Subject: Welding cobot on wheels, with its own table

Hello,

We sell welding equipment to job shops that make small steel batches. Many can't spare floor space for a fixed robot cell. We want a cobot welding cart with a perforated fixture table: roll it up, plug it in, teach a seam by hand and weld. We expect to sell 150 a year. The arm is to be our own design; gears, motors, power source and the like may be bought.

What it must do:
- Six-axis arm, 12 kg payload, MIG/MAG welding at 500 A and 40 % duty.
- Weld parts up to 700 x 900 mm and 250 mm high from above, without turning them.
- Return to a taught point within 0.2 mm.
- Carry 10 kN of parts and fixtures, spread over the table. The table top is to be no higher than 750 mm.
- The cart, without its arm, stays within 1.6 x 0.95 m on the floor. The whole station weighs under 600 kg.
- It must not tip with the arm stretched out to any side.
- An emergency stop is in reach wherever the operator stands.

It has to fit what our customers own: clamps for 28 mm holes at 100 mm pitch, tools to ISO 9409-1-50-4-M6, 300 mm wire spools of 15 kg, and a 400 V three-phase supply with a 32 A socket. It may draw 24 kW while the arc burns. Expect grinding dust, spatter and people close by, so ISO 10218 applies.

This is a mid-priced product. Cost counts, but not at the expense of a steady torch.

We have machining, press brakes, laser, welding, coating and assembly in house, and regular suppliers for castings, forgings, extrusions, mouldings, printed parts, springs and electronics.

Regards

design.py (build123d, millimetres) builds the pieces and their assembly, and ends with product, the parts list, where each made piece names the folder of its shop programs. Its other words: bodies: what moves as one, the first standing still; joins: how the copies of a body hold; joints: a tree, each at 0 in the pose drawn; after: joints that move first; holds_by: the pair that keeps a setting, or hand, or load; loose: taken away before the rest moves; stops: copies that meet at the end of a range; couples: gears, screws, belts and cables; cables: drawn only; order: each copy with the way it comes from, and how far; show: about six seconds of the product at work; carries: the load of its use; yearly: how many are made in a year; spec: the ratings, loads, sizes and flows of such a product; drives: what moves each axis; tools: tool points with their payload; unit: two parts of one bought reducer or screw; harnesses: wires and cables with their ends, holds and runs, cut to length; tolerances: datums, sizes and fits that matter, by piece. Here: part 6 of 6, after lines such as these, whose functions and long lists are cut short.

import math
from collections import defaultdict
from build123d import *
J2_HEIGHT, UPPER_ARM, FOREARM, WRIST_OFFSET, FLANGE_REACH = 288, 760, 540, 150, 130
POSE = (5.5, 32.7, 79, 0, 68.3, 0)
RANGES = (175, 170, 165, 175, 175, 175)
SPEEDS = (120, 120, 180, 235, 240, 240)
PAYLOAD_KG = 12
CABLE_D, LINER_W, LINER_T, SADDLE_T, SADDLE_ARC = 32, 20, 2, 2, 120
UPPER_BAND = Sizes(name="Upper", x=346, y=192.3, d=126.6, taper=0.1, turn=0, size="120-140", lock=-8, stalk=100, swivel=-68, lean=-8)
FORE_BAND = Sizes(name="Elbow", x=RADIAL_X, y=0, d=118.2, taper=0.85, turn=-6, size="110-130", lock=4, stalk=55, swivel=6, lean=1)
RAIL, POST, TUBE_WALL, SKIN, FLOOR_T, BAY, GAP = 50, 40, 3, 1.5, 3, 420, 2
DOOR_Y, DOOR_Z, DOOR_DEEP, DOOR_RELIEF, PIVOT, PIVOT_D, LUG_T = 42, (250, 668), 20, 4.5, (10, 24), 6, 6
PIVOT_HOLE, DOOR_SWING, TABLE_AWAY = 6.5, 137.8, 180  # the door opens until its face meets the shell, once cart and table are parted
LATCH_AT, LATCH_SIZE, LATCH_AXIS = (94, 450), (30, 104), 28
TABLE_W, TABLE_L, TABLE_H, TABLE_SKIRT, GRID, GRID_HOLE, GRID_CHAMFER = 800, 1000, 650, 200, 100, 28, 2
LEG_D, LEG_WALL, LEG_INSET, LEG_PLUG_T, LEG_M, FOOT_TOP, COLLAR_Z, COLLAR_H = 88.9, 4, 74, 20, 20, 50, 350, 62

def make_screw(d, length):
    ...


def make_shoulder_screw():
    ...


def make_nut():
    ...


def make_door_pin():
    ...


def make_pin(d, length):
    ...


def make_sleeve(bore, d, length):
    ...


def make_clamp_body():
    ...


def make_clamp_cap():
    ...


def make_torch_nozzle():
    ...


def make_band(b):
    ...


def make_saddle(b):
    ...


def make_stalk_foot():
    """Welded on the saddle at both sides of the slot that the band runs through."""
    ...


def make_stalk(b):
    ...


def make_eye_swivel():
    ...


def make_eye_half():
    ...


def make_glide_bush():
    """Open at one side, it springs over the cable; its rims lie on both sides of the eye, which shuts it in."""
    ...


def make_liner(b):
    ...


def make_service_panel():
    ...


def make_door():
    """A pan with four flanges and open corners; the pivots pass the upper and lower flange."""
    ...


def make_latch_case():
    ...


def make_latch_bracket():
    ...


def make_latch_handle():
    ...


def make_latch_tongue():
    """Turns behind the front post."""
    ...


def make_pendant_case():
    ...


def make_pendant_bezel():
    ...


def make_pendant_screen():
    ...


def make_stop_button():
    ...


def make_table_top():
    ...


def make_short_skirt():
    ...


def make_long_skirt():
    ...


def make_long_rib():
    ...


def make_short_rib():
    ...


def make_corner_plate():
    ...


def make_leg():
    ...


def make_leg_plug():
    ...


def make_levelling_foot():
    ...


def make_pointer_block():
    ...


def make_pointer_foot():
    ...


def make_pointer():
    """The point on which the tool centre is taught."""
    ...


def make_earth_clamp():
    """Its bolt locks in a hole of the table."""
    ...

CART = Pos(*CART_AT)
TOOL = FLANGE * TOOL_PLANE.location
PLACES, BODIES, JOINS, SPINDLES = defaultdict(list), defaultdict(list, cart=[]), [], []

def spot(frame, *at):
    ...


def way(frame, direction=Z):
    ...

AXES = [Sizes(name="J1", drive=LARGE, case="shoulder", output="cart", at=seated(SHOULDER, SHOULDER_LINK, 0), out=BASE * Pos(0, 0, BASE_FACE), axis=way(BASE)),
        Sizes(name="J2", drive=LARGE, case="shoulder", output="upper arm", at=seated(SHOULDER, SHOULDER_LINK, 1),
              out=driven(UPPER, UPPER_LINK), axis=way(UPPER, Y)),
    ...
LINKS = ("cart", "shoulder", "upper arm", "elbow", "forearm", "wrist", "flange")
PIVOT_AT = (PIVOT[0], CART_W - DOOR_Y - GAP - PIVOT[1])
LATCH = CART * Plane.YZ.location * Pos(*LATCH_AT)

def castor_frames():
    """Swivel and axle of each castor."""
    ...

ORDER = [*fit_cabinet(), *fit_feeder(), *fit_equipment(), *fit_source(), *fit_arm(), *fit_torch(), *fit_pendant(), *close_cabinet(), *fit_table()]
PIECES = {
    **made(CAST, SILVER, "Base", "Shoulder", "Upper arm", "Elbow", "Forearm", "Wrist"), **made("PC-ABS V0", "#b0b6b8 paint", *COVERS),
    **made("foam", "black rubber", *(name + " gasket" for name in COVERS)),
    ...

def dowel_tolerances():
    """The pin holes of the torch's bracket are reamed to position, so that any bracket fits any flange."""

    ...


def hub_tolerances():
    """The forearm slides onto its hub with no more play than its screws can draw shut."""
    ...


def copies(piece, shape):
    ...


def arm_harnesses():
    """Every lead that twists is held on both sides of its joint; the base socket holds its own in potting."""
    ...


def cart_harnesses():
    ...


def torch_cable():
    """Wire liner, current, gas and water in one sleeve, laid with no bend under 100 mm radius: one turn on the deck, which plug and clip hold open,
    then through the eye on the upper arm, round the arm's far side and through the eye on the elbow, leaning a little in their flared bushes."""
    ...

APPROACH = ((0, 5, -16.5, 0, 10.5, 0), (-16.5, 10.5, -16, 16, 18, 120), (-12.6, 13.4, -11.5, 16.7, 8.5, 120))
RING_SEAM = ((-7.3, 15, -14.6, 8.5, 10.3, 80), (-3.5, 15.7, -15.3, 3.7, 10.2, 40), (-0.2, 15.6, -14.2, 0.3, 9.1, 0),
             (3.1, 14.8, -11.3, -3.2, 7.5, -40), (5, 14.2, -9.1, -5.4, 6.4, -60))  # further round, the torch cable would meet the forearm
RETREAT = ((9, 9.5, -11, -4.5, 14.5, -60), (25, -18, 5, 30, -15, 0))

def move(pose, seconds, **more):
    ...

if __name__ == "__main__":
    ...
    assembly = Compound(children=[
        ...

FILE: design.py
        *copies("Torch nozzle", make_torch_nozzle()),  # Torch nozzle
        *copies("Torch clamp", make_clamp_body()),  # Torch clamp
        *copies("Torch clamp cap", make_clamp_cap()),  # Torch clamp cap
        *copies("Screw M4x25", make_screw(4, 25)),  # Screw M4x25
        *copies("Upper band liner", make_liner(UPPER_BAND)),  # Upper band liner
        *copies("Upper saddle", make_saddle(UPPER_BAND)),  # Upper saddle
        *copies("Stalk foot", make_stalk_foot()),  # Stalk foot
        *copies("Upper stalk", make_stalk(UPPER_BAND)),  # Upper stalk
        *copies("Upper band", make_band(UPPER_BAND)),  # Upper band
        *copies("Eye swivel", make_eye_swivel()),  # Eye swivel
        *copies("Shoulder screw", make_shoulder_screw()),  # Shoulder screw
        *copies("Eye half", make_eye_half()),  # Eye half
        *copies("Nut M4", make_nut()),  # Nut M4
        *copies("Glide bush", make_glide_bush()),  # Glide bush
        *copies("Elbow band liner", make_liner(FORE_BAND)),  # Elbow band liner
        *copies("Elbow saddle", make_saddle(FORE_BAND)),  # Elbow saddle
        *copies("Elbow stalk", make_stalk(FORE_BAND)),  # Elbow stalk
        *copies("Elbow band", make_band(FORE_BAND)),  # Elbow band
        *copies("Pendant case", make_pendant_case()),  # Pendant case
        *copies("Pendant bezel", make_pendant_bezel()),  # Pendant bezel
        *copies("Pendant screen", make_pendant_screen()),  # Pendant screen
        *copies("Stop button", make_stop_button()),  # Stop button
        *copies("Door", make_door()),  # Door
        *copies("Latch case", make_latch_case()),  # Latch case
        *copies("Latch handle", make_latch_handle()),  # Latch handle
        *copies("Latch bracket", make_latch_bracket()),  # Latch bracket
        *copies("Service panel", make_service_panel()),  # Service panel
        *copies("Door pin", make_door_pin()),  # Door pin
        *copies("Door washer", make_sleeve(6.4, 12, GAP)),  # Door washer
        *copies("Latch tongue", make_latch_tongue()),  # Latch tongue
        *copies("Screw M5x8", make_screw(5, 8)),  # Screw M5x8
        *copies("Table top", make_table_top()),  # Table top
        *copies("Long rib", make_long_rib()),  # Long rib
        *copies("Short rib", make_short_rib()),  # Short rib
        *copies("Short skirt", make_short_skirt()),  # Short skirt
        *copies("Long skirt", make_long_skirt()),  # Long skirt
        *copies("Corner plate", make_corner_plate()),  # Corner plate
        *copies("Leg", make_leg()),  # Leg
        *copies("Leg plug", make_leg_plug()),  # Leg plug
        *copies("Leg stud", make_pin(LEG_M, 40)),  # Leg stud
        *copies("Leg collar", make_sleeve(LEG_D, LEG_D + 2.5, COLLAR_H)),  # Leg collar
        *copies("Levelling foot", make_levelling_foot()),  # Levelling foot
        *copies("Pointer block", make_pointer_block()),  # Pointer block
        *copies("Pointer foot", make_pointer_foot()),  # Pointer foot
        *copies("Pointer", make_pointer()),  # Pointer
        *copies("Earth clamp", make_earth_clamp()),  # Earth clamp
    ])

product = {
    "name": "Cobot welding cart with table",
    "yearly": 150,
    "pieces": PIECES,
    "bodies": BODIES,
    "joins": JOINS,
    "joints": [
        # These are the bare arm's ranges; the controller's workspace keeps it off the cart, the table and its own torch
        *({"name": j.name, "type": "hinge", "on": LINKS[k], "moves": LINKS[k + 1], "at": spot(j.at), "axis": j.axis,
           "range": [-RANGES[k] - POSE[k], RANGES[k] - POSE[k]]} for k, j in enumerate(AXES)),
        *({"name": f"{j.name} rotor", "type": "hinge", "on": j.case, "moves": f"{j.name} rotor", "at": spot(j.at, 0, 0, j.drive.z_large), "axis": j.axis}
          for j in AXES),
        {"name": "door", "type": "hinge", "on": "cart", "moves": "door", "at": spot(CART, *PIVOT_AT, DOOR_Z[0]), "axis": (0, 0, -1),
         "range": [0, DOOR_SWING], "after": {"latch": 90, "table": TABLE_AWAY}, "holds_by": "hand"},
        {"name": "latch", "type": "hinge", "on": "door", "moves": "latch", "at": spot(LATCH, 0, LATCH_AXIS),
         "axis": (1, 0, 0), "range": [0, 90], "holds_by": ["Latch case-1", "Latch handle-1"]},
        *(joint for k, (swivel, axle) in enumerate(castor_frames(), 1) for joint in (
            {"name": f"swivel {k}", "type": "hinge", "on": "cart", "moves": f"fork {k}", "at": spot(swivel), "axis": (0, 0, 1)},
            {"name": f"wheel {k}", "type": "hinge", "on": f"fork {k}", "moves": f"wheel {k}", "at": spot(axle), "axis": way(axle)})),
        *SPINDLES,
        # The table only stands on the floor, and it is the cart that is rolled away from it
        {"name": "table", "type": "slide", "on": "cart", "moves": "table", "at": (TABLE_W / 2, TABLE_L / 2, 0),
         "axis": (-1, 0, 0), "range": [0, TABLE_AWAY], "loose": True},
    ],
    "stops": [{"joint": "door", "at": DOOR_SWING, "between": ["Door-1", "Front shell-1"]}],
    "couples": [{"follows": f"{j.name} rotor", "drive": j.name, "ratio": j.drive.ratio * (1 if j.output == "cart" else -1), "between": [j.cam, j.cup], "unit": True}
                for j in AXES],
    # The feed rolls, fans and pump are driven inside their bought units
    "drives": [{"joint": j.name, "by": [j.stator, j.rotor], "rated": j.drive.rated, "peak": j.drive.peak, "speed": speed, "brake": True}
               for j, speed in zip(AXES, SPEEDS)],
    "carries": [{"on": ["Table top-1"], "newtons": 10000}, {"on": ["Spool hub-1"], "newtons": 160}],
    "tools": [{"on": "Tool flange-1", "at": spot(TOOL, 0, 0, FLANGE_REACH), "payload_kg": PAYLOAD_KG}],
    # 400 V 3~ 32 A: mains cord, main switch, distribution box in the rear panel, welding source. 230 V: controller (3 A); cooler controller, which runs the pump (0.9 A) and both fans (0.15 A).
    # 48 V 10 A: controller, arm cable, base socket, then from driver to driver with earth, both stop channels and the twisted CAN pair; the controller's 10 A breaker passes 30 A for seconds.
    # The stop channels are fused at 0.5 A in the controller, and the arm cable's screen ends on the shells of its two plugs.
    # Each driver runs its motor (plug J3; 23, 13.5 or 4.5 A) and, behind a 1 A fuse, its brake (J4) and its own 12, 5 and 3.3 V. It reads both bridges of its torque sensor (J5) and
    # its dual encoder (J6), and earths its cartridge through the standoffs. The last one ends the bus, reads the flange's buttons and gives the tool socket 24 V 0.5 A and RS-485 (J7).
    # 24 V: pendant and cart stop, either of which opens both stop channels, so that the gates lose their supply and the brakes fall; source control; feed motor (3.3 A) and gas valve from the source.
    # The cooler controller reads the tank's probe and the pump's flow switch, and blocks the arc through its alarm contact. Frame, door, cooler panel and service panel each have an earth lead.
    # Welding current 500 A: source, welding lead, feeder, torch cable, arc, table, earth clamp, return lead. A rubber boot covers each of the three lugs.
    "harnesses": [*arm_harnesses(), *cart_harnesses()],
    # The torch comes with its cable, which slides in its bushes with 3 mm of play and is long enough for work at the table but not for the bare arm's whole ranges; it is no harness here
    "cables": [{"d": CABLE_D, "finish": "black rubber", "through": torch_cable()}],
    "order": ORDER,
    "tolerances": dowel_tolerances() | hub_tolerances(),
    "show": [*(move(pose, 0.6) for pose in APPROACH), *(move(pose, 0.4, steady=True) for pose in RING_SEAM), *(move(pose, 0.7) for pose in RETREAT)],
    # At 500 A the source draws 22 kW, and controller and cooler up to 2 kW: 35 A a phase while the arc burns, which at 40 % duty heats as 22 A do
    "spec": {"grams": 533000, "volts": 400, "watts": 24000},
}
